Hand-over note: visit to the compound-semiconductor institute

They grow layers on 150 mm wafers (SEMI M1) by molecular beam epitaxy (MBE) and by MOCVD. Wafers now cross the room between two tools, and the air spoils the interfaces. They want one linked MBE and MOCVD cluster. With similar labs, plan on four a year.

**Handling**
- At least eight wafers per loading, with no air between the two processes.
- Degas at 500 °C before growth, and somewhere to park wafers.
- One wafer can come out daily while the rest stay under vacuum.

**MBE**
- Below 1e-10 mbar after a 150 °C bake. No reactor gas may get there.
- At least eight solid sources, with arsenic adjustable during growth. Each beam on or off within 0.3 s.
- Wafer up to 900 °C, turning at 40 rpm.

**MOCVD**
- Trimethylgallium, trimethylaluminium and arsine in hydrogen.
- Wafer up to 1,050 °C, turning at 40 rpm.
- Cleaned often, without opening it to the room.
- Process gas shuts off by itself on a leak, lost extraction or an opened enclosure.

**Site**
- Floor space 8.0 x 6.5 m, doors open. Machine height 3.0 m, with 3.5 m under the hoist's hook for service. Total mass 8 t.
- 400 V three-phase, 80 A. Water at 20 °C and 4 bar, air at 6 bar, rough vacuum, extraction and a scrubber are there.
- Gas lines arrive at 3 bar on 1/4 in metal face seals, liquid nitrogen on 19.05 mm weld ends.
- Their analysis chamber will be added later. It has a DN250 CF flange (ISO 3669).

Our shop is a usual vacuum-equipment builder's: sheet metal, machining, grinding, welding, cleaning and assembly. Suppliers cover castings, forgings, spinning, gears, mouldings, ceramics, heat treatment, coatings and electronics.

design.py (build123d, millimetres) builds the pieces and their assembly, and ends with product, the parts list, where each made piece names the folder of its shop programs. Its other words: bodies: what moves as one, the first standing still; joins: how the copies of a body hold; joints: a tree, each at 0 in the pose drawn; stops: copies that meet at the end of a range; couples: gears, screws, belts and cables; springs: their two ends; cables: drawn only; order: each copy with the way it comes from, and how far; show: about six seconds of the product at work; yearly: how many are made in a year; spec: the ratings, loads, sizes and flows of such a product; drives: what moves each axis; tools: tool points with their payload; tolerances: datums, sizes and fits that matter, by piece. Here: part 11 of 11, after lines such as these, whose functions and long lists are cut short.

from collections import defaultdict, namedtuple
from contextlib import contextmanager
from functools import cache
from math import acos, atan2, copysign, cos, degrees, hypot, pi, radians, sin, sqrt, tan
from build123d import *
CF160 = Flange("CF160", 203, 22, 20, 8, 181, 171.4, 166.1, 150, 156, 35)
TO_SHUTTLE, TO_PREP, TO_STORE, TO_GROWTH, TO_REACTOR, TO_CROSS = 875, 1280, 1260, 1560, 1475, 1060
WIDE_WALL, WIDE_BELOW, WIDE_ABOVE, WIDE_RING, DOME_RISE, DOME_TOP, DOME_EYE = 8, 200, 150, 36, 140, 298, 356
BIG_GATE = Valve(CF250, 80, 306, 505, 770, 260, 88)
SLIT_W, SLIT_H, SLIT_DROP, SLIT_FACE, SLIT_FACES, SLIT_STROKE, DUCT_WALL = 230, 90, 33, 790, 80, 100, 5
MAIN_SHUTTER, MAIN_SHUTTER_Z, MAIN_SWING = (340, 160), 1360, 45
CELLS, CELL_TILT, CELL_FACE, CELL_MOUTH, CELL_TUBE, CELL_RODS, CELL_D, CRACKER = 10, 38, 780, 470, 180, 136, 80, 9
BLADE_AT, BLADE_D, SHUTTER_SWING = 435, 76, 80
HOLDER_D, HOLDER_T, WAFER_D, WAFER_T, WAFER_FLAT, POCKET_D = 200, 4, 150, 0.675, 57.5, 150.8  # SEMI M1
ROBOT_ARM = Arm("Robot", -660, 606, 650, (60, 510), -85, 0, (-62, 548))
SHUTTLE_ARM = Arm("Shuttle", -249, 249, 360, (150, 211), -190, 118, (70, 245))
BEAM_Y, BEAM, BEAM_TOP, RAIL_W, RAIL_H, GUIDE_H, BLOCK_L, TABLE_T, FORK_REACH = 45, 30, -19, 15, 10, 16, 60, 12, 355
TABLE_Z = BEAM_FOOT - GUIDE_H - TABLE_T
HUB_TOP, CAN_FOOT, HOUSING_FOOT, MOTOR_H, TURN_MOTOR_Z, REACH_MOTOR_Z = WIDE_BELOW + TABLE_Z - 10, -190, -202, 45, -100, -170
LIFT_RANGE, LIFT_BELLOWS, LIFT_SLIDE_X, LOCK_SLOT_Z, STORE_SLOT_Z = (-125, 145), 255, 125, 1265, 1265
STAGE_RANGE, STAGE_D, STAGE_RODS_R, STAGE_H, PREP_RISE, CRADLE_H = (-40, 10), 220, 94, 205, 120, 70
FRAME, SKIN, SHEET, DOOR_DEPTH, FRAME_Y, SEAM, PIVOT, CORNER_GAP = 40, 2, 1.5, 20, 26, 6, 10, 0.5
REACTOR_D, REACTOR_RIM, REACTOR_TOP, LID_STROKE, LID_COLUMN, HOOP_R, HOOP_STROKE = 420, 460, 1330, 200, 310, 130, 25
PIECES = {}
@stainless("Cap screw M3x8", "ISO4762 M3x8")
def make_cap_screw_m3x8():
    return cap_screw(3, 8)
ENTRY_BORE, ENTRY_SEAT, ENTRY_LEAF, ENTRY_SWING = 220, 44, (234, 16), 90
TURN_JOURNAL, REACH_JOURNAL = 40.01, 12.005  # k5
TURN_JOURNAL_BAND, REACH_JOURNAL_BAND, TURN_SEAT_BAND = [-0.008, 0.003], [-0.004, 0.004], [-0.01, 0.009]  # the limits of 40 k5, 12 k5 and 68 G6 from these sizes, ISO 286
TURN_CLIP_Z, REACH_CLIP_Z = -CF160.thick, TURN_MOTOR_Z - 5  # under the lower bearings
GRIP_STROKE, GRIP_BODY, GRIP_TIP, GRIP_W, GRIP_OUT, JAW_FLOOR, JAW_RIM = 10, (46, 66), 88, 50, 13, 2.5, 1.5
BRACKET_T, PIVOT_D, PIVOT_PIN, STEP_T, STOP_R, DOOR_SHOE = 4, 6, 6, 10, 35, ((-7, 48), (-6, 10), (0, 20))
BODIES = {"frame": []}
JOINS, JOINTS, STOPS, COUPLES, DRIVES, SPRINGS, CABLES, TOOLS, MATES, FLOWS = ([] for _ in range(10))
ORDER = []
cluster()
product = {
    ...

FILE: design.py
    "pieces": PIECES,
    "bodies": BODIES,
    "joins": JOINS,
    "joints": JOINTS,
    "stops": STOPS,
    "couples": COUPLES,
    "drives": DRIVES,
    "tools": TOOLS,
    "springs": SPRINGS,
    "tolerances": {
        "Robot hub": {"general": "ISO 2768-mK", "datums": [[CF160.od / 2 - 2, 0, 0]],
                      "features": [{"at": [0, 0, z], "size": TURN_SEAT_BAND, "position": 0.02, "ra": 0.8} for z in (7 - CF160.thick, HUB_TOP - 7)]},
        "Turn shaft": {"general": "ISO 2768-mK", "datums": [[22, 0, HUB_TOP]],
                       "features": [{"at": [TURN_JOURNAL / 2, 0, z], "size": TURN_JOURNAL_BAND, "position": 0.02, "ra": 0.4} for z in (7 - CF160.thick, HUB_TOP - 7)]},
        "Reach shaft": {"general": "ISO 2768-mK", "datums": [[7, 0, WIDE_BELOW + TABLE_Z]],
                        "features": [{"at": [REACH_JOURNAL / 2, 0, z], "size": REACH_JOURNAL_BAND, "ra": 0.4} for z in (REACH_CLIP_Z + 3, WIDE_BELOW + TABLE_Z - 3)]},
        "Lower pivot bracket": {"general": "ISO 2768-mK", "datums": [[PIVOT, 0, STEP_T]], "features": [{"at": [PIVOT, 0, 0], "place": 0.05}]},
    },
    # Site: 400 V three-phase 65 A with earth > cable entry > terminal strip > main switch in the door > main breaker C80 > branch breakers (control_wiring).
    #   C25 > two contactors in series > heater supply > three phases of 60 V 160 A to the zones' posts, the star point to the common one; C10 > process pump, 2.2 kW (reactor_wiring).
    #   C10 > control supply 24 V 20 A: controller, safety relay, interlock board, console; stepper drive > 48 V 5 A > susceptor (plate_wiring).
    #   C10 > both source baths, 230 V 300 W each.  C40 > floor trunk > power distributor > each chassis, and the growth computer with its console (rack_wiring).
    # Controller > loom > the reactor's connector box: the cylinders' valve island and switches, the antechamber's gates, valves and gauge, throttle, thermocouple, analyser,
    #   both glove box stations, pump and heater set points. Controller > three door locks, 24 V.
    # Controller > bus > valve island: nine air valves, six flow and two pressure controllers; its 24 V comes through the interlock board (gas_lines).
    # Racks > seven looms in the cable trunk > connector boxes, one a module > a lead to each load (cluster_services):
    #   two cell supplies, 12 x 60 V 10 A each: two zones in each of ten cells, the reservoir's three and the conduit, 24 in all, enabled by the water manifold's flow switches;
    #   stage supply: the centre and edge zones of two stage heaters, 4 x 220 V 15 A, and two bake lamps, 230 V 500 W, 9.5 kW in all;
    #   pump supply: turbo pumps 24 and 48 V, cryopump 230 V, getter and sublimation pumps;
    #   motion controller, 48 V 20 A: robots, shuttle, lifts, jacks and spin drives with their brakes; 24 V 20 A: turnover, gates' pilots, shutters, gauges.
    # High-voltage supply, 5 x 7 kV for the ion pumps and 30 kV for the gun > six coaxial cables > each straight to its load; their looms carry only the interlock (high_voltage).
    # Stop buttons and door switches drop the safety relays: these open the contactors and take the torque off the drives. With the two gas detectors
    # and their exhaust switches they also open the interlock board, so that the gas valves shut by their springs.
    # So do the reactor's pressure switch, the pump's running contact and the lid's safety switch (reactor_trip); that switch also shuts the foreline valve (cylinder_air).
    # The lock door's guard lock feeds both coils of the door gate, and the loading slide's switch enables the lock's lift (loading_leads).
    "cables": CABLES,
    "order": ORDER,
    "show": [
        {"move": {"rear turn": 180, "slit gate": SLIT_STROKE, "preparation gate": BIG_GATE.stroke, "shuttle gate": BIG_GATE.stroke,
                  "preparation stage lift": STAGE_RANGE[0], "lock lift": -6, "storage lift": LIFT_RANGE[1]}, "seconds": 1.5},
        {"move": {"front reach": (TO_REACTOR - ROBOT_ARM.carriage - FORK_REACH) / 2, "rear reach": (TO_PREP - ROBOT_ARM.carriage - FORK_REACH) / 2,
                  "shuttle reach": (TO_SHUTTLE - SHUTTLE_ARM.carriage - FORK_REACH) / 2,
                  "main shutter": MAIN_SWING, "shutter 1": SHUTTER_SWING, "shutter 10": SHUTTER_SWING,
                  "cracker valve": 4, "growth stage spin": 360}, "seconds": 1.5},
        {"move": {"front reach": 0, "rear reach": 0, "shuttle reach": 0, "shutter 1": 0, "shutter 3": SHUTTER_SWING, "growth stage spin": 720, "turnover": 180}, "seconds": 1.5},
        {"move": {"slit gate": 0, "preparation gate": 0, "shuttle gate": 0, "front turn": -90, "lock lift": LIFT_RANGE[1], "preparation stage lift": 0,
                  "preparation stage spin": 360, "susceptor": 360, "growth stage spin": 1080, "shutter 3": 0, "shutter 10": 0, "cracker valve": 0,
                  "turnover grip": GRIP_STROKE}, "seconds": 1.5},
        {"move": {"growth stage lift": STAGE_RANGE[0], "growth gate": BIG_GATE.stroke, "rear turn": 0, "reactor lid": LID_STROKE, "hoop": HOOP_STROKE,
                  "lock door gate": BIG_GATE.stroke, "lock door": ENTRY_SWING, "gas door 1": 90, "antechamber door": 90, "low door 3": 90}, "seconds": 1.5},
    ],
    "spec": {
        "grams": 6_000_000,
        "size": [7035, 5630, 2670],
        "wafer": WAFER_D, "mbar": 7e-11, "bake_c": 200, "range_c": [20, 1200], "rpm": 60, "volts": 400, "watts": 45000,
        "hot": {**{f"Cell heater-{k + 1}": 1200 for k in range(CELLS)}, "Reservoir heater-1": 400, "Conduit heater-1": 500,
                "Stage heater-1": 600, "Stage heater-2": 1000, "Reactor heater-1": 1200},
        "vacuum": ["Growth shell-1", "Front transfer shell-1", "Rear transfer shell-1", "Load lock shell-1", "Shuttle lock shell-1",
                   "Preparation shell-1", "Storage shell-1", "Manifold tube-1", "Reactor shell-1"],
        "wetted": ["Hose fitting-1", "Union nut-1", "Reactor relief valve-1", "Supply manifold-1", "Divert manifold-1", "Reactor lid-1", "Showerhead-1", "Reactor shell-1", "Reactor base-1", "Reactor seal-1", "Susceptor-1"],
        "meets": ["H2", "N2", "AsH3", "trimethylgallium", "trimethylaluminium"], "bar": 3,
        "flows": FLOWS,
        "mates": [*MATES, ["Wafer holder-1", "wafer pocket 150"]],
    },
}
